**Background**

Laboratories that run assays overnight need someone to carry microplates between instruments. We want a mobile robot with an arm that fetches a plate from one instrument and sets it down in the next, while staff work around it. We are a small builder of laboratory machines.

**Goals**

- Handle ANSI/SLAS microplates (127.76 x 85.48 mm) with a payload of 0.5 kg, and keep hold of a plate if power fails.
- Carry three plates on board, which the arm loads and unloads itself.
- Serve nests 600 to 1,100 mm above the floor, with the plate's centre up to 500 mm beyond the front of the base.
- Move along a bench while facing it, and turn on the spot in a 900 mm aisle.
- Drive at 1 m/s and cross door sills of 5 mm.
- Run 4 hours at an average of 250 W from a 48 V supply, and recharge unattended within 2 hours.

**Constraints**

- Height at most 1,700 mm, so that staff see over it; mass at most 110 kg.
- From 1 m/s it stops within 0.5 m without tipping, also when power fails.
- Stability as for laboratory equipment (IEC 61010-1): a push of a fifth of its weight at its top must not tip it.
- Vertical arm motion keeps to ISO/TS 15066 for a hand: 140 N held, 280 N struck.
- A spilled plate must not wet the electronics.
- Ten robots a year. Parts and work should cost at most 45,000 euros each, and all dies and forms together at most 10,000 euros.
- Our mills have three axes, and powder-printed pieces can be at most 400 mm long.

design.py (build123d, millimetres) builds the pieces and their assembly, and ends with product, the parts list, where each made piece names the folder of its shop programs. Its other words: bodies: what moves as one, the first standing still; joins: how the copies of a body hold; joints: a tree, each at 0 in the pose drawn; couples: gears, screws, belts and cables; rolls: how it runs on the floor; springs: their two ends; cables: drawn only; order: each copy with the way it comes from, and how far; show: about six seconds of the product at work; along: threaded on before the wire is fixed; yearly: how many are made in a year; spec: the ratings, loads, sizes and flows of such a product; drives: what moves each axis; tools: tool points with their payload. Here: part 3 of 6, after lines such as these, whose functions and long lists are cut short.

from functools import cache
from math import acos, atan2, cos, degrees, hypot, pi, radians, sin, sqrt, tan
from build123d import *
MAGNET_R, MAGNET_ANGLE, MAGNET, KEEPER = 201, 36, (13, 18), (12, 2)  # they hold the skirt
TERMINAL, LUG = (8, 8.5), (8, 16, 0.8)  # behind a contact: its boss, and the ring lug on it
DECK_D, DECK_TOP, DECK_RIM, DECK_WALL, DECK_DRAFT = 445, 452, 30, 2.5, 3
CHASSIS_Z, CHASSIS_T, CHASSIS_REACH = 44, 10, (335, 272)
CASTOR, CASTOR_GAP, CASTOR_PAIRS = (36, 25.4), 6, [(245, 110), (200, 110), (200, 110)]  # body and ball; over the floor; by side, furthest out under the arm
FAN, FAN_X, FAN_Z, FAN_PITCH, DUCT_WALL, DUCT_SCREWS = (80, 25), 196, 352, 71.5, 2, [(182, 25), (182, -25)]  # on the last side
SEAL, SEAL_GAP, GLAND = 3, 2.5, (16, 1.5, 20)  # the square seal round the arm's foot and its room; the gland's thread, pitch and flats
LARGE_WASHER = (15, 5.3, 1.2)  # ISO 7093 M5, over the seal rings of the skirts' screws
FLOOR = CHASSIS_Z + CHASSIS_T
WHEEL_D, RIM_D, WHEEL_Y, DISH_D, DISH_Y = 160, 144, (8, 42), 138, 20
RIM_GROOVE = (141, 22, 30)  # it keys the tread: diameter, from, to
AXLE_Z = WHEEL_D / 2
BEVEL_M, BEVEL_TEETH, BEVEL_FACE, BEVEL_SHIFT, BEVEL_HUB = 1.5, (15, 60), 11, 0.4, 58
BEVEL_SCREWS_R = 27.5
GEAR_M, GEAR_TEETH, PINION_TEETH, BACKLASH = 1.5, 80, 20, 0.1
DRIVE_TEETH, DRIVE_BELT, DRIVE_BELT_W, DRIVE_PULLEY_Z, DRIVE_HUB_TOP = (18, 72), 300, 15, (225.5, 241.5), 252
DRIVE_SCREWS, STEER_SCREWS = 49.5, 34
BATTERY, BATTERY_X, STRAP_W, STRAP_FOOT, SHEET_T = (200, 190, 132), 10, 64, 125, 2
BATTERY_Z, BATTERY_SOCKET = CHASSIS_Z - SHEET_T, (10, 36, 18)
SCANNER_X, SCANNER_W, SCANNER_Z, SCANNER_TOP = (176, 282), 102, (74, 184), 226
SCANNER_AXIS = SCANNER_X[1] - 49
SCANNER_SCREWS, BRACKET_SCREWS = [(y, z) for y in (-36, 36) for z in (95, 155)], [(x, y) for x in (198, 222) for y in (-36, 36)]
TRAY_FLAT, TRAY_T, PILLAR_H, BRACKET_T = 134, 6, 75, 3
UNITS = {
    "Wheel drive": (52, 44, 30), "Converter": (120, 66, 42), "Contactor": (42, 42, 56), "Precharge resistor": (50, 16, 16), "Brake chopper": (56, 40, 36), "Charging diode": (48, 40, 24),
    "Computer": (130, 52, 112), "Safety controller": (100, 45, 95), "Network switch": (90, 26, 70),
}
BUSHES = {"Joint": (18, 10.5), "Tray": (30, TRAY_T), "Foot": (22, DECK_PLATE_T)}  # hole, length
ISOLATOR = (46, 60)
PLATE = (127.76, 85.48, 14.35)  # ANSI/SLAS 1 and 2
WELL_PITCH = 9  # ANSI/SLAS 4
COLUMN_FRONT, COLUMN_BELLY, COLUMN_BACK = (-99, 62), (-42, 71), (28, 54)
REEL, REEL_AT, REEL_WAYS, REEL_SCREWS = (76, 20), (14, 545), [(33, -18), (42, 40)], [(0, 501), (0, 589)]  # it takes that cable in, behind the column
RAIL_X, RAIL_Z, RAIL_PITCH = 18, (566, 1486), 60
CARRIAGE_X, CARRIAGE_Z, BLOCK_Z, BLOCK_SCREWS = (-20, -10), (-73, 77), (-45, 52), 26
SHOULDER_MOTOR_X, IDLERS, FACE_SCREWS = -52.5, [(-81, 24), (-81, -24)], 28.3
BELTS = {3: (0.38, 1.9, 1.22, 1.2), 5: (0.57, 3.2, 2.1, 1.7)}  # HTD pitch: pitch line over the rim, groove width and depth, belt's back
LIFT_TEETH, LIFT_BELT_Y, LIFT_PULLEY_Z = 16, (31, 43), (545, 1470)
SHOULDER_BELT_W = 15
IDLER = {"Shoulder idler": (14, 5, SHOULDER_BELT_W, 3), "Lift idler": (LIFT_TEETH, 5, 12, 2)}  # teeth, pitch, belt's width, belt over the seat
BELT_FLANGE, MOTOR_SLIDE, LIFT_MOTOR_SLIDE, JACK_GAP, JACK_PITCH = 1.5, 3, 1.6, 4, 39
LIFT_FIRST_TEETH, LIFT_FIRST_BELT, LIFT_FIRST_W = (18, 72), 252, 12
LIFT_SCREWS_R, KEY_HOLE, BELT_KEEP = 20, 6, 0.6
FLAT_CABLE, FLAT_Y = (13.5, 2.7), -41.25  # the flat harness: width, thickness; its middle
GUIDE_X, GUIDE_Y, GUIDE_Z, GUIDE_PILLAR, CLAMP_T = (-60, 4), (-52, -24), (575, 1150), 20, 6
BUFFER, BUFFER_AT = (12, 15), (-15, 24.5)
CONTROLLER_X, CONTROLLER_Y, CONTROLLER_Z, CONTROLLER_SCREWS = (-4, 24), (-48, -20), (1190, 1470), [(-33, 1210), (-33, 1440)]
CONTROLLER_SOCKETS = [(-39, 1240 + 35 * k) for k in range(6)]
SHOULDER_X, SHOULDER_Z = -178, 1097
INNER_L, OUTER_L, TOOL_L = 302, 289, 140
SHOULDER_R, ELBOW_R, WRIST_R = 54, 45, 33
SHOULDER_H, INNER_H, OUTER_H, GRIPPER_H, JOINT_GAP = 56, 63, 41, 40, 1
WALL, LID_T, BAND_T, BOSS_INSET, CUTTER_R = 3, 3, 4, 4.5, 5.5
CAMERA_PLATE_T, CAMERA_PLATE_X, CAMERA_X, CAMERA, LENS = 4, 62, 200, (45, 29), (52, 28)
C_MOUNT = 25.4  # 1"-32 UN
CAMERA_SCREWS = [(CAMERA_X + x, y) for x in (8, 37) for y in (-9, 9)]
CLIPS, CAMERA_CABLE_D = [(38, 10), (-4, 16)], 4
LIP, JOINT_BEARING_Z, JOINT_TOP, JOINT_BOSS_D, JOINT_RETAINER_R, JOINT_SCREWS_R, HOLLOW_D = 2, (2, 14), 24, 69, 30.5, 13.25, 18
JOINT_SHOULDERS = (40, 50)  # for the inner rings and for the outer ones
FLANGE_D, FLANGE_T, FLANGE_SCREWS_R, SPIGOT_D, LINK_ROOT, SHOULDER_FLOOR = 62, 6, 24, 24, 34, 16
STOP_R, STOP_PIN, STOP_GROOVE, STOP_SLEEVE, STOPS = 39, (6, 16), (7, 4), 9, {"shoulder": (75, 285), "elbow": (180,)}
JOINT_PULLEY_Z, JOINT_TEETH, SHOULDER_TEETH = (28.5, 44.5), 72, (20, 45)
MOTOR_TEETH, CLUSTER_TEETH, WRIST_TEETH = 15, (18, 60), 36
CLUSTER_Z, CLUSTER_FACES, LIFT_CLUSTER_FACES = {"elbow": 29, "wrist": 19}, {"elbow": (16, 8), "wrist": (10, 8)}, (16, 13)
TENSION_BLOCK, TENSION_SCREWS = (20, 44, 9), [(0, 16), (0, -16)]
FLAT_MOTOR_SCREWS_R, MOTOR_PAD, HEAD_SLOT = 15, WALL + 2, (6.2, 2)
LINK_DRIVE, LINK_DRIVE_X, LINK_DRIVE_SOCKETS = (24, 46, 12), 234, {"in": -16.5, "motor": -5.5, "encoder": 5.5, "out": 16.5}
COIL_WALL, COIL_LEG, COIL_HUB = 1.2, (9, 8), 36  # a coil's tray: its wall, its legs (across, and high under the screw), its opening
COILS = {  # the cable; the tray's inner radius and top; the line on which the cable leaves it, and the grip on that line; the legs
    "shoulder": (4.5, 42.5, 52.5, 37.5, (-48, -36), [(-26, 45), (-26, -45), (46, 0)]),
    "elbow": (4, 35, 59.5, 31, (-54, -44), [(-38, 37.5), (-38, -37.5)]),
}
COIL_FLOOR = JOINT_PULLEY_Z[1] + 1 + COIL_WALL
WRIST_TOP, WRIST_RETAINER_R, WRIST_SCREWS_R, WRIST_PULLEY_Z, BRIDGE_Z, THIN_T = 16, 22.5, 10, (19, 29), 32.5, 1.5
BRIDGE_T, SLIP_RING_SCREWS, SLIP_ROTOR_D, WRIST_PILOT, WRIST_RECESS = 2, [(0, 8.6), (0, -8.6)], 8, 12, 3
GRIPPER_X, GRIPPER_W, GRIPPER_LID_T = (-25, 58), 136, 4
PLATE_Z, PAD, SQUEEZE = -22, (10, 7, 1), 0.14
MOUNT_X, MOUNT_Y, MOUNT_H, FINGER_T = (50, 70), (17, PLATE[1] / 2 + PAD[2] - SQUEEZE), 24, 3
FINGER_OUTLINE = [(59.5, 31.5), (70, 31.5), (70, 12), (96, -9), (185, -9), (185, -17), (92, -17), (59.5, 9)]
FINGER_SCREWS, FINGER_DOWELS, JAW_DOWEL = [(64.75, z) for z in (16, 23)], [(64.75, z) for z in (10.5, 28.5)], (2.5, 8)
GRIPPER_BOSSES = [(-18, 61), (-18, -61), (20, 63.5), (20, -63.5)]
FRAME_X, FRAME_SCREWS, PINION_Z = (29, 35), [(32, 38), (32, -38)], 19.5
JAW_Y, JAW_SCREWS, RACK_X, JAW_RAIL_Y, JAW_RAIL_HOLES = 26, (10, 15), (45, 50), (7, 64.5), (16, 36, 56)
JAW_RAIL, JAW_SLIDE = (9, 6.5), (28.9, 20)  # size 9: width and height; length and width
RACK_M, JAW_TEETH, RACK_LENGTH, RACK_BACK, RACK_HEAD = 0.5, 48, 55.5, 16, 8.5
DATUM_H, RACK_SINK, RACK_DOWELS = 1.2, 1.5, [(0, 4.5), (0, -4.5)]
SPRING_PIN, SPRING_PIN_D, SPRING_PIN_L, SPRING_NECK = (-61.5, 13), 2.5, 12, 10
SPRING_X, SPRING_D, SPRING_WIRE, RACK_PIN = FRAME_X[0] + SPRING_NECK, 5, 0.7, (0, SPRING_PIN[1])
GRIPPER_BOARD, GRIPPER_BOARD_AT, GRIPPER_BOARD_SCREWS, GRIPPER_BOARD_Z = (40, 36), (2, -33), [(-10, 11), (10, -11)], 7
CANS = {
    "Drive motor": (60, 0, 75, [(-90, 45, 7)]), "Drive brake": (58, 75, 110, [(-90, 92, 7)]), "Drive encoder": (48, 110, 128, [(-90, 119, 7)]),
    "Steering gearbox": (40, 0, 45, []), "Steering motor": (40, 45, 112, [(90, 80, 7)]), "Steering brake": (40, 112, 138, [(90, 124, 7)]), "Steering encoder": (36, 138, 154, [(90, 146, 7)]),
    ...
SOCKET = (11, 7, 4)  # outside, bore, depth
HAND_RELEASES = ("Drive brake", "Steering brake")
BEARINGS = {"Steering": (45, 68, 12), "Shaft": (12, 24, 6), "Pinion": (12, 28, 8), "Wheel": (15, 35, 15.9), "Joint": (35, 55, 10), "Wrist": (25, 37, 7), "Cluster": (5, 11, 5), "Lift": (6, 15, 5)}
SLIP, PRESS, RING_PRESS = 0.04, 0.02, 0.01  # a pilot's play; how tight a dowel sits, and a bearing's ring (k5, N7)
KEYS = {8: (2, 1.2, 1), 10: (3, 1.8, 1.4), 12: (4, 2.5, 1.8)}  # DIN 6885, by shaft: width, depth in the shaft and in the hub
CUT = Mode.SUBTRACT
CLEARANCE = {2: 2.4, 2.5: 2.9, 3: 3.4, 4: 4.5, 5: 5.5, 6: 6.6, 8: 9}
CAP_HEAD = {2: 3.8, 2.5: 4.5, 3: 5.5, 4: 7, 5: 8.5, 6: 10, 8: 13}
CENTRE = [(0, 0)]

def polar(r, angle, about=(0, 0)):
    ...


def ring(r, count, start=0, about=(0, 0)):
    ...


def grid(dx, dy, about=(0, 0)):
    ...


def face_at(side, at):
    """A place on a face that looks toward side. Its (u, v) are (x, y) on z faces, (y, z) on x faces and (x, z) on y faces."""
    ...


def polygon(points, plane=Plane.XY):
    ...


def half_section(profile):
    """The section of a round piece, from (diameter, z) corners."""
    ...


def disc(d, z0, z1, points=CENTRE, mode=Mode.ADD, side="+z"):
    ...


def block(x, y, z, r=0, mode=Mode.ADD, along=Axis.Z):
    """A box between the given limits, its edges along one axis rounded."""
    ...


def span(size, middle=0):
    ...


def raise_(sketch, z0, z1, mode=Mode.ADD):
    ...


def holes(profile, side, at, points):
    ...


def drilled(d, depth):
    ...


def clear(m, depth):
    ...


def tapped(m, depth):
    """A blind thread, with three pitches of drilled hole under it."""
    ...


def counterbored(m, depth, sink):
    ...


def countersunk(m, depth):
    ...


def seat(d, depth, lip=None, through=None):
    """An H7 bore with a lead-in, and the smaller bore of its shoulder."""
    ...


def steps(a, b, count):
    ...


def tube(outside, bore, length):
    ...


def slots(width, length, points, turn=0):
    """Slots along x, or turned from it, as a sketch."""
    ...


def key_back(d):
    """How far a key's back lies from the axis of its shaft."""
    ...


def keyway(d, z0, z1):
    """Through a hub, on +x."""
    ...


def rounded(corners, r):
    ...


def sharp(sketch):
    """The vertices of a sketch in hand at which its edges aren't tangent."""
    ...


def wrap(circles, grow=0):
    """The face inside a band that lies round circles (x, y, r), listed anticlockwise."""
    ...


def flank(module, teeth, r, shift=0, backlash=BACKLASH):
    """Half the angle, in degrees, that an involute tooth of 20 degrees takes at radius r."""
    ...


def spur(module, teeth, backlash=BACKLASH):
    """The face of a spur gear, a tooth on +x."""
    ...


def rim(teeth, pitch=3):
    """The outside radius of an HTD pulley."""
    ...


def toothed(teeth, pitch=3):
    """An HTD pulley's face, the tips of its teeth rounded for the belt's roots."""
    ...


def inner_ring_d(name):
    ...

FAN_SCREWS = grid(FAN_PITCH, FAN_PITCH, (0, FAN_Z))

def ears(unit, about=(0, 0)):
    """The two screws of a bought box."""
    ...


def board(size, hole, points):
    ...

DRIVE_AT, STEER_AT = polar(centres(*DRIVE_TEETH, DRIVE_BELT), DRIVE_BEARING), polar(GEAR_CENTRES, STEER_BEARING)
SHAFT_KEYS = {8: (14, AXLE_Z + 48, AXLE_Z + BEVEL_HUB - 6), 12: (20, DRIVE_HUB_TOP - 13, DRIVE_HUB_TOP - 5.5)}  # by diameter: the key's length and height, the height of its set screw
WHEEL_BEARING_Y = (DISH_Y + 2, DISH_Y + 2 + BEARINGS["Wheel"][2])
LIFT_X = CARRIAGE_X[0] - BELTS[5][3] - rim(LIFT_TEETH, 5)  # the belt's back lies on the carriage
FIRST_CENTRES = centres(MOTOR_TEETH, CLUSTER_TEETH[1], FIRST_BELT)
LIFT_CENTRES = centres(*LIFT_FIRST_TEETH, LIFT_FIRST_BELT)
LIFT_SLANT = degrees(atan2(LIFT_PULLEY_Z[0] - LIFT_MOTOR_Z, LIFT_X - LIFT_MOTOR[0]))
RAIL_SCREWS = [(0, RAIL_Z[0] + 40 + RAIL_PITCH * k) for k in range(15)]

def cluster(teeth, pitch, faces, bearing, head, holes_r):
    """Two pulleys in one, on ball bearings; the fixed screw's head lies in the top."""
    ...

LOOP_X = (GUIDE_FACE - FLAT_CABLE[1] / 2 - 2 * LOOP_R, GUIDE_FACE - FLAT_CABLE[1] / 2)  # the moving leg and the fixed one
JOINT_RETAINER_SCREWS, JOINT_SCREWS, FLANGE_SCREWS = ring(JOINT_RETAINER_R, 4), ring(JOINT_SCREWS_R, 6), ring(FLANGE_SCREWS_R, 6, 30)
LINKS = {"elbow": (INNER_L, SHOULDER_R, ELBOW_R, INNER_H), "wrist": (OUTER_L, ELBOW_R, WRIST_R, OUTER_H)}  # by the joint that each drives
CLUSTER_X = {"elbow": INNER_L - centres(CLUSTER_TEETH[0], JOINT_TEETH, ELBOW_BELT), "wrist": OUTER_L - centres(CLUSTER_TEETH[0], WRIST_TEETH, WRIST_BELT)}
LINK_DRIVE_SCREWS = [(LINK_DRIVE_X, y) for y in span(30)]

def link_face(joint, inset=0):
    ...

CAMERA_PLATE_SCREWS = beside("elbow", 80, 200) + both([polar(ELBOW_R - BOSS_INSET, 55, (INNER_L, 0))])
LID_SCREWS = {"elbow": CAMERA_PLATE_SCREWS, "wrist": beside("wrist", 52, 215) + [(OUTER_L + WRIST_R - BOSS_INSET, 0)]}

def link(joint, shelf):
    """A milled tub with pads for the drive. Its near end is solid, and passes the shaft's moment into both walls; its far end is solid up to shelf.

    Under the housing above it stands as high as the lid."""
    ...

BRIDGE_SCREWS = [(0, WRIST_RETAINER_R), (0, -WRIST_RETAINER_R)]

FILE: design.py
def make_outer_link():
    with BuildPart() as outer:
        add(link("wrist", WRIST_TOP))
        holes(seat(BEARINGS["Wrist"][1], WRIST_TOP - LIP, 33, WRIST_TOP), "+z", WRIST_TOP, [(OUTER_L, 0)])
        holes(tapped(3, 10), "+z", WRIST_TOP, [(OUTER_L + x, y) for x, y in BRIDGE_SCREWS])
    return outer.part


def lid(joint, plain):
    """It ends beside the joint's flange, and slides off without the joint being opened."""
    with BuildPart() as cover:
        raise_(link_face(joint), 0, LID_T)
        block((-100, 0.4), span(200), (0, LID_T), mode=CUT)
        disc(FLANGE_D + 1, 0, LID_T, mode=CUT)
        for point in LID_SCREWS[joint]:
            holes(clear(3, LID_T) if point in plain else countersunk(3, LID_T), "+z", LID_T, [point])
    return cover.part


def make_inner_lid():
    with BuildPart() as cover:
        add(lid("elbow", CAMERA_PLATE_SCREWS))
        disc(2 * COILS["elbow"][1], 0, LID_T, [(INNER_L, 0)], CUT)  # headroom for the coil, under the camera's plate
    return cover.part


def make_outer_lid():
    return lid("wrist", [])


def make_camera_plate():
    with BuildPart() as plate:
        raise_(link_face("elbow"), 0, CAMERA_PLATE_T)
        block((-100, CAMERA_PLATE_X), span(200), (0, CAMERA_PLATE_T), mode=CUT)
        holes(countersunk(3, CAMERA_PLATE_T), "+z", CAMERA_PLATE_T, CAMERA_PLATE_SCREWS)
        holes(countersunk(3, CAMERA_PLATE_T), "-z", 0, CAMERA_SCREWS)
    return plate.part


# ================================================================ joints of the arm, from the underside of the housing above
def make_joint_shaft():
    d, pilot, top, face = BEARINGS["Joint"][0] + RING_PRESS, BEARINGS["Joint"][0] - SLIP, JOINT_TOP + 2, -JOINT_GAP
    low, spigot = face - FLANGE_T, SPIGOT_D - SLIP
    with BuildPart() as shaft:
        revolve(half_section([(HOLLOW_D, low - 3), (spigot - 1, low - 3), (spigot, low - 2.5), (spigot, low), (FLANGE_D, low), (FLANGE_D, face), (JOINT_SHOULDERS[0], face), (JOINT_SHOULDERS[0], LIP), (d, LIP), (d, JOINT_TOP - 1), (pilot, JOINT_TOP), (pilot, top - 0.5), (pilot - 1, top), (HOLLOW_D, top)]), Axis.Z)
        holes(counterbored(4, FLANGE_T, 4.2), "+z", face, FLANGE_SCREWS)
        holes(tapped(3, 7), "+z", top, JOINT_SCREWS)
    return shaft.part


def make_joint_spacer():
    """Its last cut is taken to suit its two bearings, so that it preloads them by 0.02.

    They stand back to back, which sets their load centres 33 apart: with 7.8 kN each they bear 250 N m. The stretched arm asks 21, and 80 with 100 N leaning on the wrist."""
    return tube(BEARINGS["Joint"][1] - 0.2, JOINT_SHOULDERS[1], JOINT_BEARING_Z[1] - JOINT_BEARING_Z[0] - BEARINGS["Joint"][2])


def make_joint_retainer():
    with BuildPart() as retainer:
        add(tube(JOINT_BOSS_D + 1, JOINT_SHOULDERS[1], 2))
        holes(countersunk(3, 2), "+z", 2, JOINT_RETAINER_SCREWS)
    return retainer.part


def joint_pulley(teeth, pitch):
    low, top = JOINT_PULLEY_Z
    with BuildPart() as pulley:
        raise_(toothed(teeth, pitch), low, top)
        disc(2 * (rim(teeth, pitch) + BELT_FLANGE), low - 1.2, low)  # the belt runs on this flange
        disc(JOINT_SHOULDERS[0] + 1, JOINT_TOP, low)
        holes([(BEARINGS["Joint"][0], 0), (BEARINGS["Joint"][0], -2), (HOLLOW_D, -2), (HOLLOW_D, JOINT_TOP - top)], "-z", JOINT_TOP, CENTRE)
        disc(54, top - 8, top, mode=CUT)
        holes(clear(3, 12), "+z", top - 8, JOINT_SCREWS)
    return pulley.part


def make_shoulder_pulley():
    """At the peak of 15 N m it pulls 420 N in a 15 mm 5M belt that is good for 535."""
    return joint_pulley(SHOULDER_TEETH[1], 5)


def make_elbow_pulley():
    """At the peak of 6 N m it pulls 175 N in a 15 mm 3M belt that is good for 290."""
    return joint_pulley(JOINT_TEETH, 3)


def coil_tray(joint, ground, props=()):
    """It stands still, 1 over pulley and belt, and keeps the harness' coil off both. The coil's outer end snaps into its grip."""
    (d, r, top, lane, grip, legs), (leg_d, leg_h), low = COILS[joint], COIL_LEG, COIL_FLOOR - COIL_WALL
    outside, middle = r + COIL_WALL, COIL_FLOOR + d / 2
    with BuildPart() as tray_:
        disc(2 * outside, low, top)
        disc(2 * r, COIL_FLOOR, top, mode=CUT)
        block((grip[0], 0), span(d + 2, lane), (COIL_FLOOR, top), mode=CUT)
        block((grip[0], 0), span(2 * legs[0][1] + 4), (low, COIL_FLOOR), 2)
        disc(leg_d, ground, COIL_FLOOR, legs)
        for x in props:
            block(x, span(8), (ground, COIL_FLOOR), 1)
            block((r, x[1]), span(8), (low, COIL_FLOOR + 3), 1)
        block(grip, span(d + 4, lane), (low, middle + d / 2 + 1))
        disc(d - 0.1, *grip, [(lane, middle + 0.05)], CUT, "+x")
        block(grip, span(d - 1, lane), (middle, top + 1), mode=CUT)
        disc(COIL_HUB, low, top, mode=CUT)
        holes(counterbored(3, top - ground, top - ground - leg_h), "+z", top, legs)
    return tray_.part


def make_shoulder_tray():
    """Its flat spiral goes from 1.65 to 2.2 turns."""
    return coil_tray("shoulder", SHOULDER_FLOOR)


def make_elbow_tray():
    """Its coil goes from 1.7 turns of radius 33 to 2.6 of radius 21, and is then 14.5 high in a room of 16."""
    return coil_tray("elbow", JOINT_TOP, [(COILS["elbow"][1] + 1.6, ELBOW_R - WALL - 0.8)])


def make_cluster(joint):
    """The tension block's screws and their key pass through its holes."""
    return cluster(CLUSTER_TEETH, 3, CLUSTER_FACES[joint], "Cluster", 5, TENSION_SCREWS[0][1])


def make_cluster_spacer(joint):
    return tube(7, 5.2, sum(CLUSTER_FACES[joint]) - 5 - 2 * BEARINGS["Cluster"][2])


def make_tension_block():
    """It carries a cluster pulley; its slots set the second belt's tension."""
    length, width, height = TENSION_BLOCK
    with BuildPart() as slide:
        block(span(length), span(width), (-1 - height, -1), 3)
        disc(inner_ring_d("Cluster"), -1, 0)
        holes(drilled(5, height + 1), "+z", 0, CENTRE)
        raise_(slots(CLEARANCE[4], 4, TENSION_SCREWS), -1 - height, 0, CUT)
    return slide.part


def make_wrist_shaft():
    """The slip ring's lead passes its bore with the plug on. Its bearings stand back to back, their load centres 21 apart, and bear 70 N m; 140 N on the fingers ask 20."""
    d, top, face, pilot, bore = BEARINGS["Wrist"][0], WRIST_TOP + 2, -JOINT_GAP, WRIST_PILOT - SLIP, SLIP_ROTOR_D + 0.1
    with BuildPart() as shaft:
        revolve(half_section([(0, face - 2), (pilot - 1, face - 2), (pilot, face - 1.5), (pilot, face), (28.5, face), (28.5, LIP), (d, LIP), (d, top - 0.5), (d - 1, top), (0, top)]), Axis.Z)
        holes([(14, 0), (14, 4 - top), (bore, 4 - top), (bore, face - 2 - top)], "+z", top, CENTRE)
        holes(tapped(3, 7), "-z", face, ring(WRIST_SCREWS_R, 4, 45))
        holes(tapped(2.5, 6), "+z", top, ring(WRIST_SCREWS_R, 4))
    return shaft.part

def make_wrist_retainer():
    with BuildPart() as retainer:
        add(tube(2 * WRIST_RETAINER_R + 8, 33, THIN_T))
        block((WRIST_RETAINER_R, 40), span(60), (0, THIN_T), mode=CUT)
        holes(clear(3, THIN_T), "+z", THIN_T, BRIDGE_SCREWS)
    return retainer.part


def make_wrist_pulley():
    """Its recess clears the shaft's end, so that its hub clamps the inner rings of the matched pair together, which preloads them."""
    low, top = WRIST_PULLEY_Z
    with BuildPart() as pulley:
        raise_(toothed(WRIST_TEETH), low, top)
        disc(2 * (rim(WRIST_TEETH) + BELT_FLANGE), low - 1, low)  # the belt runs on this flange
        disc(28.8, WRIST_TOP, low)
        holes([(BEARINGS["Wrist"][0], 0), (BEARINGS["Wrist"][0], -WRIST_RECESS), (14, -WRIST_RECESS), (14, WRIST_TOP - top)], "-z", WRIST_TOP, CENTRE)
        holes(clear(2.5, 12), "+z", top, ring(WRIST_SCREWS_R, 4))
    return pulley.part


def make_slip_ring_bridge():
    with BuildPart() as bridge:
        raise_(wrap([(0, 0, 10), (*BRIDGE_SCREWS[0], 4)]), 0, BRIDGE_T)
        raise_(wrap([(0, 0, 10), (*BRIDGE_SCREWS[1], 4)]), 0, BRIDGE_T)
        holes(drilled(12.8, BRIDGE_T), "+z", BRIDGE_T, CENTRE)
        holes(drilled(2, BRIDGE_T), "+z", BRIDGE_T, SLIP_RING_SCREWS)
        holes(clear(3, BRIDGE_T), "+z", BRIDGE_T, BRIDGE_SCREWS)
    return bridge.part


# ================================================================ gripper, from its underside on the wrist's axis
GRIPPER_WALL_TOP = GRIPPER_H - GRIPPER_LID_T
GRIPPER_BOARD_POSTS = [(GRIPPER_BOARD_AT[0] + x, GRIPPER_BOARD_AT[1] + y) for x, y in GRIPPER_BOARD_SCREWS]
GEAR_MOTOR_SCREWS = [(0, PINION_Z + z) for z in span(17)]
JAW_PITCH_R = RACK_M * JAW_TEETH / 2
FRAME_PINS = [(s * SPRING_PIN[0], PINION_Z + s * SPRING_PIN[1]) for s in (1, -1)]
RACK_SCREWS, MOUNT_SCREWS = grid(*JAW_SCREWS)[::3], grid(*JAW_SCREWS)[1:3]  # each takes two of a slide's four threads


def gripper_face(inset=0):
    return polygon([(x, s * (GRIPPER_W / 2 - inset)) for x, ways in ((GRIPPER_X[0] + inset, (1, -1)), (GRIPPER_X[1] - inset, (-1, 1))) for s in ways])


def make_gripper_body():
    with BuildPart() as body:
        block(GRIPPER_X, span(GRIPPER_W), (0, GRIPPER_WALL_TOP), 4)
        with BuildSketch(mode=Mode.PRIVATE) as room:
            add(gripper_face(WALL))
            with Locations(*[(GRIPPER_X[0], y) for y in span(GRIPPER_W)]):
                Circle(15, mode=CUT)
            with Locations(*GRIPPER_BOSSES[2:]):
                Circle(4, mode=CUT)
            fillet(sharp(room), 4.2)
        raise_(room.sketch, WALL, GRIPPER_WALL_TOP, CUT)
        for s in (1, -1):  # windows in which the finger mounts travel
            block((MOUNT_X[0] - 1, 80), span(80, s * (MOUNT_Y[0] - 5 + 40)), span(MOUNT_H + 2, PINION_Z), 3.2, CUT, Axis.X)
        disc(6, WALL, GRIPPER_BOARD_Z, GRIPPER_BOARD_POSTS)
        holes(drilled(2.5, GRIPPER_BOARD_Z), "+z", GRIPPER_BOARD_Z, GRIPPER_BOARD_POSTS)
        holes(countersunk(3, WALL), "-z", 0, FRAME_SCREWS)
        holes(tapped(3, 8), "+z", GRIPPER_WALL_TOP, GRIPPER_BOSSES)
    return body.part


def make_gripper_lid():
    with BuildPart() as cover:
        block(GRIPPER_X, span(GRIPPER_W), (0, GRIPPER_LID_T), 4)
        holes(seat(WRIST_PILOT, GRIPPER_LID_T), "+z", GRIPPER_LID_T, CENTRE)
        holes(countersunk(3, GRIPPER_LID_T), "+z", GRIPPER_LID_T, GRIPPER_BOSSES)
        holes(countersunk(3, GRIPPER_LID_T), "-z", 0, ring(WRIST_SCREWS_R, 4, 45))
    return cover.part


def make_gripper_frame():
    """It carries the gear motor and the two rails"""
    back, front = FRAME_X
    with BuildPart() as frame:
        block(FRAME_X, span(2 * JAW_RAIL_Y[1]), (WALL, GRIPPER_WALL_TOP - 0.5), 1, along=Axis.X)
        for s in (1, -1):  # each rail is pressed against a datum edge, which is cut in one set-up with the motor's seat
            block((front, front + DATUM_H), span(48, s * JAW_RAIL_HOLES[1]), span(2.5, PINION_Z - s * (JAW_RAIL[0] + 2.5) / 2))
        holes(seat(10, front - back), "+x", front, [(0, PINION_Z)])
        holes(counterbored(2, front - back, 2.5), "+x", front, GEAR_MOTOR_SCREWS)
        holes(clear(3, front - back), "+x", front, [(s * y, PINION_Z) for y in JAW_RAIL_HOLES for s in (1, -1)])
        holes(drilled(SPRING_PIN_D - PRESS, front - back), "+x", front, FRAME_PINS)
        holes(tapped(3, 7), "-z", WALL, FRAME_SCREWS)
    return frame.part


RACK_GAPS = [-JAW_Y + pi * RACK_M * k for k in range(-18, 7)]


def make_jaw_rack():
    """Lying flat, the middle of its slide at the origin. Its lip bears on the slide's datum side, which sets the mesh within 0.09"""
    t, tip, root, lean = RACK_X[1] - RACK_X[0], JAW_PITCH_R - RACK_M, JAW_PITCH_R + 1.25 * RACK_M, tan(radians(20))
    half = lambda y: pi * RACK_M / 4 + BACKLASH / 4 + (JAW_PITCH_R - y) * lean
    with BuildPart() as rack:
        with BuildSketch():
            Polygon((-RACK_HEAD, 0.5 - tip), (RACK_HEAD, 0.5 - tip), (RACK_HEAD, RACK_BACK), (-RACK_LENGTH, RACK_BACK), (-RACK_LENGTH, tip), (-RACK_HEAD - 2, tip), (-RACK_HEAD, tip - 2), align=None)
            add([polygon([(x - half(tip), tip), (x + half(tip), tip), (x + half(root), root), (x - half(root), root)]) for x in RACK_GAPS], mode=CUT)
        extrude(amount=t)
        block(span(2 * RACK_HEAD), (JAW_SLIDE[1] / 2, RACK_BACK), (-DATUM_H, 0))
        holes(counterbored(3, t, RACK_SINK), "+z", t, RACK_SCREWS)
        holes(clear(3, t), "+z", t, MOUNT_SCREWS)
        holes(drilled(JAW_DOWEL[0] - PRESS, t), "+z", t, RACK_DOWELS)
        holes(drilled(SPRING_PIN_D - PRESS, t + DATUM_H), "+z", t, [RACK_PIN])  # takes the spring's pin
    return rack.part


def make_jaw_pinion():
    """Its teeth lie beside the racks, its hub toward the motor"""
    t = RACK_X[1] - RACK_X[0]
    with BuildPart() as pinion:
        raise_(spur(RACK_M, JAW_TEETH, BACKLASH / 2), 0, t)
        disc(12, -7, 0)
        disc(4, -7, t, mode=CUT)
        holes(drilled(3, 6), "+x", 6, [(0, -3.5)])
    return pinion.part


def on_mount(points):
    return [(z - PINION_Z, x - MOUNT_X[0]) for x, z in points]


def make_finger_mount():
    """Lying as the rack under it does. Two dowels locate it on the rack, and two the finger on it: the fingertip is set within 0.3."""
    length, outer = MOUNT_X[1] - MOUNT_X[0], MOUNT_Y[1] - JAW_Y
    with BuildPart() as mount:
        block((MOUNT_Y[0] - JAW_Y, outer), span(MOUNT_H), (0, length), 1)
        holes(counterbored(3, length, 7.5), "+z", length, MOUNT_SCREWS)
        holes(drilled(CAP_HEAD[3] + 1, 3.5 - RACK_SINK), "-z", 0, RACK_SCREWS)
        holes(drilled(JAW_DOWEL[0] + SLIP, 4), "-z", 0, RACK_DOWELS)
        holes(tapped(3, 6), "+x", outer, on_mount(FINGER_SCREWS))
        holes(drilled(JAW_DOWEL[0] - PRESS, 6), "+x", outer, on_mount(FINGER_DOWELS))
    return mount.part


def make_finger():
    with BuildPart() as finger:
        raise_(rounded(FINGER_OUTLINE, 2), 0, FINGER_T)
        holes(clear(3, FINGER_T), "+z", FINGER_T, FINGER_SCREWS)
        holes(drilled(JAW_DOWEL[0] + SLIP, FINGER_T), "+z", FINGER_T, FINGER_DOWELS)
    return finger.part


def make_finger_pad():
    """It is short, so that it bears beside the plate's middle however the finger springs"""
    with BuildPart() as pad:
        block(span(PAD[0]), span(PAD[1]), (0, PAD[2]), 1)
    return pad.part


SPRING_LENGTH = JAW_Y - SPRING_PIN[0] - SPRING_PIN_D


def make_jaw_spring():
    """One on each jaw draws it shut with 9 to 20 N; without power they hold twice the payload"""
    return tube(SPRING_D, SPRING_D - 2 * SPRING_WIRE, SPRING_LENGTH)


def make_gripper_board():
    return board(GRIPPER_BOARD, 2.7, GRIPPER_BOARD_SCREWS)


def screw(head, m, length, key, top):
    with BuildPart() as piece:
        revolve(half_section([(0, -length), (0.78 * m, -length), (m, 0.11 * m - length), *head, (0, top)]), Axis.Z)
        raise_(polygon(ring(key / sqrt(3), 6)), top - 0.45 * m, top, CUT)
    return piece.part


KEY = {2: 1.5, 2.5: 2, 3: 2.5, 4: 3, 5: 4, 6: 5, 8: 6}


def make_cap_screw(m, length):
    return screw([(m, 0), (CAP_HEAD[m], 0), (CAP_HEAD[m], 0.9 * m), (CAP_HEAD[m] - 0.18 * m, m)], m, length, KEY[m], m)


def make_countersunk_screw(m, length):
    return screw([(m, -0.62 * m), (2.24 * m, 0)], m, length, 0.65 * m, 0)


def make_button_screw(m, length):
    return screw([(m, 0), (1.9 * m, 0), (1.9 * m, 0.08 * m), (1.6 * m, 0.3 * m), (0.85 * m, 0.55 * m)], m, length, 0.62 * m, 0.55 * m)


def make_set_screw(m, length):
    return screw([(m, 0)], m, length, m / 2, 0)


def make_tapping_screw(d, length):
    with BuildPart() as piece:
        revolve(half_section([(0, -length), (0.6, -length), (d, 2.3 - length), (d, 0), (5.5, 0), (5.5, 1.4), (3.6, 2.4), (0, 2.4)]), Axis.Z)
    return piece.part


def make_pin(d, length):
    with BuildPart() as pin:
        revolve(half_section([(0, 0), (0.85 * d, 0), (d, 0.15 * d), (d, length - 0.15 * d), (0.85 * d, length), (0, length)]), Axis.Z)
    return pin.part


def make_spring_pin():
    """DIN 1469: the spring's hook lies in its neck."""
    with BuildPart() as pin:
        add(make_pin(SPRING_PIN_D, SPRING_PIN_L))
        with Locations((0, 0, SPRING_NECK)):
            Torus(SPRING_PIN_D / 2, 0.45, mode=CUT)
    return pin.part


def make_key(d):
    """DIN 6885 A, for a shaft of diameter d that lies along z; it sits on +x."""
    (width, depth, _), length = KEYS[d], SHAFT_KEYS[d][0]
    with BuildPart() as key:
        extrude(Plane.YZ.offset(d / 2 - depth) * slots(width, length - width, CENTRE, 90), width, dir=(1, 0, 0))
    return key.part


def make_magnet():
    with BuildPart() as pot:
        disc(MAGNET[0], -MAGNET[1], 0)
        holes(drilled(4, 7), "+z", 0, CENTRE)
    return pot.part


def make_keeper():
    with BuildPart() as keeper:
        disc(KEEPER[0], -KEEPER[1], 0)
    return keeper.part


def make_spacer(length, bore=3.2):
    return tube(bore + 2.8, bore, length)


def make_inner_ring(name):
    return tube(inner_ring_d(name), BEARINGS[name][0], BEARINGS[name][2])


def make_outer_ring(name):
    """With its balls and seals."""
    bore, outside, width = BEARINGS[name]
    inner, seal = inner_ring_d(name) + 0.1, outside - 0.3 * (outside - bore)
    with BuildPart() as outer:
        revolve(half_section([(inner, 0.3), (seal, 0.3), (seal, 0), (outside, 0), (outside, width), (seal, width), (seal, width - 0.3), (inner, width - 0.3)]), Axis.Z)
    return outer.part


def make_tread():
    near, far = WHEEL_Y
    with BuildPart() as tread:
        disc(WHEEL_D, near, far)
        fillet(tread.edges().filter_by(GeomType.CIRCLE), 5)
        disc(RIM_GROOVE[0] - 4, near, far, mode=CUT)  # stretched onto the hub, its rib in the groove
        disc(RIM_D - 4, near, RIM_GROOVE[1] + 0.2, mode=CUT)
        disc(RIM_D - 4, RIM_GROOVE[2] - 0.2, far, mode=CUT)
    return tread.part


def bevel(teeth, mate, shift, body):
    """A straight bevel gear, its apex at the origin and a tooth on +x. body: the rest of its section, from the teeth's heel round to their toe."""
    cone, reach = atan2(teeth, mate), BEVEL_M * hypot(teeth, mate) / 2
    virtual, toe = teeth / cos(cone), 1 - BEVEL_FACE / reach
    along, out = Vector(sin(cone), 0, cos(cone)), Vector(cos(cone), 0, -sin(cone))
    point = lambda height, scale: (along * reach + out * height) * scale
    top, root, pitch_r = BEVEL_M * (1 + shift), BEVEL_M * (shift - 1.25), BEVEL_M * virtual / 2
    side = [polar(pitch_r + h, 180 / virtual - flank(BEVEL_M, virtual, pitch_r + h, shift, 0.15)) for h in steps(root, top, 3)]
    side.append((side[-1][0] + 0.6, side[-1][1] + 0.2))
    gap = [along * reach + out * (u - pitch_r) + Vector(0, s * v, 0) for s in (1, -1) for u, v in side[::s]]
    cutter = Solid.make_loft([Wire.make_polygon([p * scale for p in gap]) for scale in (toe - 0.05, 1.05)], ruled=True)
    rims = [point(root - 1, toe), point(top, toe), point(top, 1), point(root - 1, 1)]
    with BuildPart() as gear:
        revolve(half_section([(2 * p.X, p.Z) for p in rims] + body), Axis.Z)
        add([cutter.rotate(Axis.Z, 360 * (k + 0.5) / teeth) for k in range(teeth)], mode=CUT)
    return gear.part


def make_bevel_pinion():
    with BuildPart() as pinion:
        add(bevel(*BEVEL_TEETH, BEVEL_SHIFT, [(18, 46), (18, BEVEL_HUB), (8, BEVEL_HUB), (8, 35)]))
        holes(drilled(4, 9), "+x", 9, [(0, SHAFT_KEYS[8][2] - AXLE_Z)])
        keyway(8, 30, BEVEL_HUB)
    return pinion.part


def make_bevel_gear():
    spigot = BEARINGS["Wheel"][1] - SLIP
    with BuildPart() as gear:
        add(bevel(*BEVEL_TEETH[::-1], -BEVEL_SHIFT, [(88, DISH_Y), (spigot, DISH_Y), (spigot, WHEEL_BEARING_Y[0]), (30, WHEEL_BEARING_Y[0]), (30, DISH_Y - 6), (66, DISH_Y - 6)]))
        holes(clear(4, 6), "+z", DISH_Y, ring(BEVEL_SCREWS_R, 4, 45))
    return gear.part


def sockets(name):
    d, _, _, places = CANS[name]
    return [Rot(0, 0, bearing) * face_at("+x", d / 2 + proud)(0, -behind) for bearing, behind, proud in places]


def make_can(name):
    """A motor's body, brake or encoder, behind the mounting face at z = 0."""
    (d, start, end, _), (outside, bore, depth) = CANS[name], SOCKET
    with BuildPart() as can:
        revolve(half_section([(0, -start), (d - 1, -start), (d, -start - 0.5), (d, 1 - end), (d - 2, -end), (0, -end)]), Axis.Z)
        if name in HAND_RELEASES:  # its lever faces the skirt, and stays over when it is thrown
            block((d / 2 - 2, d / 2 + 5), span(8), span(6, -start - 8))
            block((d / 2 + 2, d / 2 + 5), span(8), (-end - 5, -start - 8))
        for place in sockets(name):
            if (proud := hypot(place.position.X, place.position.Y) - d / 2) > 1:
                add(place * Pos(0, 0, -proud - 2) * Solid.make_cylinder(outside / 2, proud + 2))
            add([place * Pos(0, y, -depth) * Solid.make_cylinder(r, depth) for y, r in ((0, bore / 2), (bore / 2, 0.8))], mode=CUT)
    return can.part


def servo(name, pilot, shaft, m, points, square=None):
    """A motor or gearbox with a square flange, or with threads in its face."""
    with BuildPart() as case:
        add(make_can(name))
        disc(pilot - SLIP, 0, 2)
        if square:
            block(span(square), span(square), (-7, 0), 4)
        holes(clear(m, 7) if square else drilled(m, 2 * m), "+z", 0, points)
        holes(drilled(shaft + 0.1, 16), "+z", 2, CENTRE)
    return case.part


def make_drive_motor():
    return servo("Drive motor", 50, 10, 5, grid(DRIVE_SCREWS, DRIVE_SCREWS), 60)


def make_steering_gearbox():
    return servo("Steering gearbox", 35, 10, 3, grid(STEER_SCREWS, STEER_SCREWS), 42)


LIFT_MOTOR_THREADS = ring(LIFT_SCREWS_R, 6, 30 - LIFT_SLANT)


def make_lift_motor():
    return servo("Lift motor", 22, 8, 4, LIFT_MOTOR_THREADS)


def make_shoulder_gearbox():
    return servo("Shoulder gearbox", 22, 10, 4, grid(FACE_SCREWS, FACE_SCREWS))


def make_gripper_motor():
    return servo("Gripper motor", 10, 4, 2, [(0, z - PINION_Z) for _, z in GEAR_MOTOR_SCREWS])


def make_flat_motor(name):
    with BuildPart() as motor:
        add(make_can(name))
        holes(drilled(3, 6), "-z", -CANS[name][2], ring(FLAT_MOTOR_SCREWS_R, 3))
        holes(drilled(5.1, 14), "+z", 0, CENTRE)
    return motor.part


def make_rotor(d, length, keyed=False):
    """A motor's shaft, with its flat or its key on +x."""
    with BuildPart() as shaft:
        revolve(half_section([(0, -14), (d, -14), (d, length - 0.3), (d - 0.6, length), (0, length)]), Axis.Z)
        if keyed:
            block((0, key_back(d)), span(KEYS[d][0]), (length - 22, length - 2))
        else:
            block((d / 2 - 0.5, d), span(d), (0.5, length), mode=CUT)
    return shaft.part


MOTOR_PULLEYS = {  # teeth, pitch, belt, bore, keyed
    "Motor pulley": (MOTOR_TEETH, 3, 6, 5, False), "Lift motor pulley": (LIFT_FIRST_TEETH[0], 3, LIFT_FIRST_W, 8, True),
    "Shoulder motor pulley": (SHOULDER_TEETH[0], 5, SHOULDER_BELT_W, 10, True), "Drive motor pulley": (DRIVE_TEETH[0], 3, DRIVE_BELT_W, 10, False),
}


def hub_r(name):
    *_, bore, keyed = MOTOR_PULLEYS[name]
    return (key_back(bore) if keyed else bore / 2 - 0.5) + 4.5


def make_motor_pulley(name):
    """A flanged pulley; its belt starts at z = 0."""
    teeth, pitch, width, bore, keyed = MOTOR_PULLEYS[name]
    flange = 2 * rim(teeth, pitch) + 4
    with BuildPart() as pulley:
        raise_(toothed(teeth, pitch), -0.5, width + 0.5)
        disc(flange, -1.2, -0.5)
        disc(flange, width + 0.5, width + 1.2)
        disc(2 * hub_r(name), -6.2, -1.2)
        disc(bore, -7, width + 2, mode=CUT)
        holes(drilled(3, hub_r(name)), "+x", hub_r(name), [(0, -3.7)])
        if keyed:
            keyway(bore, -7, width + 2)
    return pulley.part


def make_belt(circles, width, pitch=3):
    with BuildPart() as belt:
        raise_(wrap(circles, BELTS[pitch][3]), 0, width)
        raise_(wrap(circles), 0, width, CUT)
    return belt.part


DRIVE_LOOP = [(0, 0, rim(DRIVE_TEETH[1])), (*DRIVE_AT, rim(DRIVE_TEETH[0]))]
FIRST_LOOP = [(0, 0, rim(CLUSTER_TEETH[1])), (-FIRST_CENTRES, 0, rim(MOTOR_TEETH))]
SECOND_LOOP = {joint: [(CLUSTER_X[joint], 0, rim(CLUSTER_TEETH[0])), (LINKS[joint][0], 0, rim(teeth))] for joint, teeth in (("elbow", JOINT_TEETH), ("wrist", WRIST_TEETH))}
LIFT_FIRST_LOOP = [(0, 0, rim(LIFT_FIRST_TEETH[1])), (-LIFT_CENTRES, 0, rim(LIFT_FIRST_TEETH[0]))]
IDLER_R = rim(*IDLER["Shoulder idler"][:2])
SHOULDER_LOOP = [(SHOULDER_X, 0, rim(SHOULDER_TEETH[1], 5)), (*IDLERS[1], IDLER_R), (SHOULDER_MOTOR_X, 0, rim(SHOULDER_TEETH[0], 5)), (*IDLERS[0], IDLER_R)]
LIFT_LOOP = [(LIFT_X, z, rim(LIFT_TEETH, 5)) for z in LIFT_PULLEY_Z]


def idler_height(name):
    return sum(IDLER[name][2:]) + 2


def make_idler_sleeve(name):
    return tube(9, 5.2, idler_height(name))


def make_idler(name):
    teeth, pitch, width, low = IDLER[name]
    with BuildPart() as pulley:
        raise_(toothed(teeth, pitch), low - 0.5, low + width + 0.5)
        for z in (low - 1.2, low + width + 0.5):
            disc(2 * (rim(teeth, pitch) + BELT_FLANGE), z, z + 0.7)
        disc(9.1, 0, idler_height(name), mode=CUT)
    return pulley.part


def make_lift_rail():
    with BuildPart() as rail:
        block((RAIL_X - 15, RAIL_X), span(15), RAIL_Z)
        for y in span(15):
            block(span(3, RAIL_X - 9), span(3, y), RAIL_Z, mode=CUT)
        holes(drilled(5, 8), "+x", RAIL_X, RAIL_SCREWS)
    return rail.part


def make_lift_block():
    back = CARRIAGE_X[1]
    with BuildPart() as slide:
        block((back, RAIL_X - 4.3), span(34), span(61), 1)
        block((RAIL_X - 15.05, RAIL_X), span(15.1), span(61), mode=CUT)
        for y in span(15):
            block(span(2.9, RAIL_X - 9), span(2.9, y), span(61))
        holes(drilled(4, 6), "-x", back, grid(BLOCK_SCREWS, BLOCK_SCREWS))
    return slide.part


def make_jaw_rail():
    """Lying as the rack does, on the frame's face."""
    width, height = JAW_RAIL
    with BuildPart() as rail:
        block(JAW_RAIL_Y, span(width), (0, height))
        for y in span(width):
            block(JAW_RAIL_Y, span(1.4, y), span(1.6, height - 2), mode=CUT)
        holes(drilled(3, height), "-z", 0, [(x, 0) for x in JAW_RAIL_HOLES])
    return rail.part


def make_jaw_slide():
    """Rated 7.3 N m in pitch and in yaw; the grip gives 2.3 and 0.8."""
    (length, across), (width, height), top = JAW_SLIDE, JAW_RAIL, RACK_X[0] - FRAME_X[1]
    with BuildPart() as slide:
        block(span(length), span(across), (2, top))
        block(span(length), span(width + 0.06), (0, height + 0.03), mode=CUT)
        for y in span(width):
            block(span(length), span(1.34, y), span(1.54, height - 2))
        holes(drilled(3, 3), "+z", top, grid(*JAW_SCREWS))
    return slide.part


def make_buffer():
    with BuildPart() as buffer:
        revolve(half_section([(0, 0), (BUFFER[0], 0), (BUFFER[0] - 2, BUFFER[1]), (0, BUFFER[1])]), Axis.Z)
    return buffer.part


def make_stop_sleeve():
    return tube(STOP_SLEEVE, STOP_PIN[0] - 0.3, STOP_GROOVE[1])


def make_ring_lug():
    """DIN 46234, its barrel toward +x."""
    d, length, t = LUG
    with BuildPart() as lug:
        raise_(wrap([(0, 0, d / 2), (length - 7, 0, 2)]), 0, t)
        disc(4.2, length - 8, length - 1, [(0, 2.1)], side="+x")
        disc(2.3, length - 8, length - 1, [(0, 2.1)], CUT, "+x")
        holes(drilled(4.3, t), "+z", t, CENTRE)
    return lug.part


def make_washer():
    return tube(7, 3.2, 0.5)


def make_large_washer():
    return tube(*LARGE_WASHER)


def make_seal_ring(m):
    """An O-ring round a screw, squeezed by a sixth in the deck cover's hole. It grips the thread, but is drawn 0.1 clear of it"""
    return tube(m + 2 * SEAL, m + 0.2, DECK_WALL)


def make_bush(name):
    """A cable bush; two barbs grip its hole."""
    d, length = BUSHES[name]
    barbs = [corner for z in (-length, 2.5 - length) for corner in ((d - 0.6, z), (d + 0.08, z + 1), (d + 0.08, z + 2), (d - 0.6, z + 2))]
    with BuildPart() as bush:
        revolve(half_section([(d - 2.4, -length), *barbs, (d - 0.6, 0), (d + 2.4, 0), (d + 2.4, 1.5), (d - 1, 1.5), (d - 2.4, 0.5)]), Axis.Z)
    return bush.part


def make_slip_ring():
    top = BRIDGE_Z + BRIDGE_T
    with BuildPart() as capsule:
        disc(12.4, 8, top)
        disc(22, top, top + 1)
        holes(clear(2, 1), "+z", top + 1, SLIP_RING_SCREWS)
        disc(SLIP_ROTOR_D + 0.1, 8, 18, mode=CUT)
    return capsule.part


def make_slip_ring_rotor():
    with BuildPart() as rotor:
        disc(SLIP_ROTOR_D, -3, 18)
    return rotor.part


def make_arm_controller():
    """The column's back wall cools it. Its sockets face the column's mouth; the flat harness leaves below, the brake button's lead on top."""
    (front, back), (low, top) = CONTROLLER_X, CONTROLLER_Z
    with BuildPart() as controller:
        block(CONTROLLER_X, CONTROLLER_Y, CONTROLLER_Z, 2)
        for y, z in CONTROLLER_SOCKETS:
            block((front, front + SOCKET[2]), span(10, y), span(16, z), mode=CUT)
        block(span(FLAT_CABLE[1] + 1, LOOP_X[1]), (CONTROLLER_Y[0], FLAT_Y + FLAT_CABLE[0] / 2 + 0.5), (low, low + SOCKET[2]), mode=CUT)
        holes(drilled(SOCKET[1], SOCKET[2]), "+z", top, [(front + 6, sum(CONTROLLER_Y) / 2)])
        holes(drilled(4, 8), "+x", back, CONTROLLER_SCREWS)
    return controller.part


def make_link_drive():
    """The link's floor cools it. Its keyed sockets face the motor."""
    length, width, height = LINK_DRIVE
    with BuildPart() as case:
        block(span(length, LINK_DRIVE_X), span(width), (0, height), 2)
        holes(drilled(*SOCKET[1:]), "-x", LINK_DRIVE_X - length / 2, [(y, height / 2) for y in LINK_DRIVE_SOCKETS.values()])
        holes(drilled(3, 6), "-z", 0, LINK_DRIVE_SCREWS)
    return case.part


def make_fan():
    size, depth = FAN
    with BuildPart() as fan:
        block((FAN_X - depth, FAN_X), span(size), span(size, FAN_Z), 4, along=Axis.X)
        disc(size - 3, FAN_X - depth, FAN_X, [(0, FAN_Z)], CUT, "+x")
        disc(32, FAN_X - depth + 2, FAN_X, [(0, FAN_Z)], side="+x")
        for wide, high in ((size, 3), (3, size)):
            block((FAN_X - 3, FAN_X), span(wide), span(high, FAN_Z))
        holes(drilled(4, depth), "+x", FAN_X, FAN_SCREWS)
    return fan.part


def make_castor_body():
    d, ball_d = CASTOR
    with BuildPart() as cup:
        revolve(half_section([(0, CASTOR_GAP + 8), (ball_d + 2, CASTOR_GAP + 8), (d, CASTOR_GAP + 18), (d, CHASSIS_Z), (8, CHASSIS_Z), (8, FLOOR - 1), (7, FLOOR - 0.5), (0, FLOOR - 0.5)]), Axis.Z)
        with Locations((0, 0, CASTOR_GAP + ball_d / 2)):
            Sphere(ball_d / 2 + 0.05, mode=CUT)
        for y in span(d + 2):  # spanner flats
            block(span(d), span(6, y), (CHASSIS_Z - 8, CHASSIS_Z), mode=CUT)
    return cup.part


def make_castor_ball():
    with BuildPart() as sphere:
        with Locations((0, 0, CASTOR_GAP + CASTOR[1] / 2)):
            Sphere(CASTOR[1] / 2)
    return sphere.part


def make_cable_gland():
    m, _, flats = GLAND
    with BuildPart() as gland:
        revolve(half_section([(0, -12), (m, -12), (m, 0), (flats + 2, 0), (flats + 2, 1.5), (m, 1.5), (m, 17), (m - 6, 20), (0, 20)]), Axis.Z)
        for z in (1.5, 9):
            raise_(polygon(ring(flats / sqrt(3), 6, 30)), z, z + 5)
        disc(4, -12, 20, mode=CUT)
    return gland.part


def make_cable_reel():
    """The cable runs in at the top, and its fixed tail leaves below."""
    (d, depth), back, (y, z) = REEL, COLUMN_BACK[0], REEL_AT
    with BuildPart() as reel:
        disc(d, back, back + depth, [REEL_AT], side="+x")
        fillet(reel.edges().sort_by(Axis.X)[-1], 3)
        block((back, back + 3), span(12, REEL_SCREWS[0][0]), (REEL_SCREWS[0][1] - 6, REEL_SCREWS[1][1] + 6), 4, along=Axis.X)
        for at, ends in zip(REEL_WAYS, ((z, z + d / 2 - 6), (z - d / 2 + 2, z))):
            disc(9, *ends, [at])
            disc(4.4, *ends, [at], CUT)
        holes(clear(4, 3), "+x", back + 3, REEL_SCREWS)
    return reel.part


def make_box(unit):
    """A bought unit on a base with two ears, its sockets on top."""
    length, width, height = UNITS[unit]
    with BuildPart() as box:
        block(span(length + 20), span(min(width, 30)), (0, 3), 3)
        block(span(length), span(width), (0, height), 3)
        for x in span(length / 2):
            block(span(length / 4, x), span(10), (height - 6, height), mode=CUT)
        holes(clear(4, 3), "+z", 3, ears(unit))
    return box.part


def make_battery():
    with BuildPart() as battery:
        block(span(BATTERY[0]), span(BATTERY[1]), (0, BATTERY[2]))
        fillet(battery.edges(), 5)
        block((BATTERY[0] / 2, BATTERY[0] / 2 + BATTERY_SOCKET[0]), span(BATTERY_SOCKET[1]), span(BATTERY_SOCKET[2], BATTERY[2] - 25), 2, along=Axis.X)
    return battery.part


def make_scanner():
    with BuildPart() as scanner:
        block(SCANNER_X, span(SCANNER_W), SCANNER_Z)
        fillet(scanner.edges().filter_by(Axis.Z).group_by(Axis.X)[-1], 40)
        holes(drilled(5, 10), "-x", SCANNER_X[0], SCANNER_SCREWS)
    return scanner.part


def make_scanner_hood():
    with BuildPart() as hood:
        revolve(half_section([(0, SCANNER_Z[1]), (76, SCANNER_Z[1]), (92, SCANNER_TOP - 6), (92, SCANNER_TOP), (0, SCANNER_TOP)]), Axis.Z)
        block((SCANNER_X[0] - SCANNER_AXIS, 36), span(SCANNER_W + 2), (SCANNER_Z[1], SCANNER_Z[1] + 4), 6)
    return hood.part


def make_home_sensor():
    with BuildPart() as sensor:
        disc(5, -25, 0)
    return sensor.part


def make_sensor_nut():
    with BuildPart() as nut:
        raise_(polygon(ring(8 / sqrt(3), 6)), 0, 2.7)
        disc(5, 0, 2.7, mode=CUT)
    return nut.part


def make_tray_pillar():
    with BuildPart() as pillar:
        raise_(polygon(ring(8 / sqrt(3), 6)), 0, PILLAR_H)
        disc(4, -6, 0)
        holes(drilled(4, 10), "+z", PILLAR_H, CENTRE)
    return pillar.part


def make_guide_pillar():
    with BuildPart() as pillar:
        raise_(polygon(ring(7 / sqrt(3), 6)), 0, GUIDE_PILLAR)
        holes(drilled(4, GUIDE_PILLAR), "+z", GUIDE_PILLAR, CENTRE)
    return pillar.part

def make_stop_button():
    with BuildPart() as button:
        revolve(half_section([(0, -12), (22, -12), (22, 0), (29, 0), (29, 8), (20, 8), (20, 13), (40, 15), (40, 20), (30, 24), (0, 25)]), Axis.Z)
    return button.part


def make_main_switch():
    with BuildPart() as switch:
        revolve(half_section([(0, -12), (22, -12), (22, 0), (29, 0), (29, 4), (26, 6), (0, 6)]), Axis.Z)
        block(span(24), span(6), (6, 15), 2)
    return switch.part


def make_brake_button():
    """It lies sunk in its collar, where nothing presses it by chance."""
    with BuildPart() as button:
        revolve(half_section([(0, -12), (22, -12), (22, 0), (29, 0), (29, 4), (27, 6), (23, 6), (23, 3), (0, 3)]), Axis.Z)
    return button.part


def make_contact_block():
    with BuildPart() as contacts:
        disc(28, -26, 0)
        disc(22, -12, 0, mode=CUT)
    return contacts.part


def make_isolator():
    """The main switch's body, with two terminals below for each pole: the battery's and the charger's."""
    d, length = ISOLATOR
    with BuildPart() as body:
        disc(d, -length, 0)
        disc(22, -12, 0, mode=CUT)
        holes(drilled(*SOCKET[1:]), "-z", -length, ring(d / 4, 4))
    return body.part


def make_camera():
    length, size = CAMERA
    with BuildPart() as camera:
        block((CAMERA_X, CAMERA_X + length - 12), span(size), (0, size), 2, along=Axis.X)
        disc(10, CAMERA_X - 14, CAMERA_X, [(0, 8)], side="+x")  # its plug
        holes(drilled(3, 5), "-z", 0, CAMERA_SCREWS[:2])
    return camera.part


def make_camera_mount():
    """The camera's bright front, with its C-mount thread."""
    length, size = CAMERA
    with BuildPart() as mount:
        block((CAMERA_X + length - 12, CAMERA_X + length), span(size), (0, size), 2, along=Axis.X)
        holes(drilled(C_MOUNT, 4), "+x", CAMERA_X + length, [(0, size / 2)])
        holes(drilled(3, 5), "-z", 0, CAMERA_SCREWS[2:])
    return mount.part


def make_lens():
    length, d = LENS
    with BuildPart() as lens:
        revolve(half_section([(0, -3), (C_MOUNT, -3), (C_MOUNT, 0), (d - 2, 0), (d - 2, 6), (d, 6), (d, 20), (d - 2, 20), (d - 2, 26), (d, 26), (d, length), (d - 4, length), (d - 10, length - 5), (0, length - 4)]), Axis.Z)
    return lens.part


def make_cable_clip():
    """It grips the camera's cable, so that the reel pulls neither on the slack nor on the plug."""
    with BuildPart() as clip:
        block(span(12), span(12), (0, 1.5), 2)
        disc(8, -2.5, 2.5, [(0, 5)], side="+x")
        disc(CAMERA_CABLE_D, -2.5, 2.5, [(0, 5)], CUT, "+x")
    return clip.part


@cache
def make_microplate():
    length, width, height = PLATE
    with BuildPart() as plate:
        block(span(length), span(width), (0, height), 3.2)
        holes(drilled(6.9, 11), "+z", height, [(WELL_PITCH * (i - 5.5), WELL_PITCH * (j - 3.5)) for i in range(12) for j in range(8)])
    return plate.part


# ================================================================ how it goes together
# Screws in metal are set with a medium threadlocker; every set screw bears on a flat or a key.
PLACES, BODIES, JOINS, JOINTS, COUPLES, DRIVES, SPRINGS, GROUPS, STANDARD = {}, {"base": []}, [], [], [], [], [], [], {}
HERE, FLIP = Location(), Rot(180, 0, 0)
SCREW_KINDS = {"Cap": "ISO4762", "Countersunk": "ISO10642", "Button": "ISO7380", "Set": "ISO4026"}


def spin(angle):
    return Rot(0, 0, angle)


def numbers(vector):
    return [round(v, 4) + 0.0 for v in vector]


def meshing(bearing, gear_turn, teeth, pinion_teeth):
    """The turn of a pinion that stands toward bearing from its gear, so that a gap meets a tooth."""
    return bearing + 180 + 180 / pinion_teeth + (bearing - gear_turn) * teeth / pinion_teeth
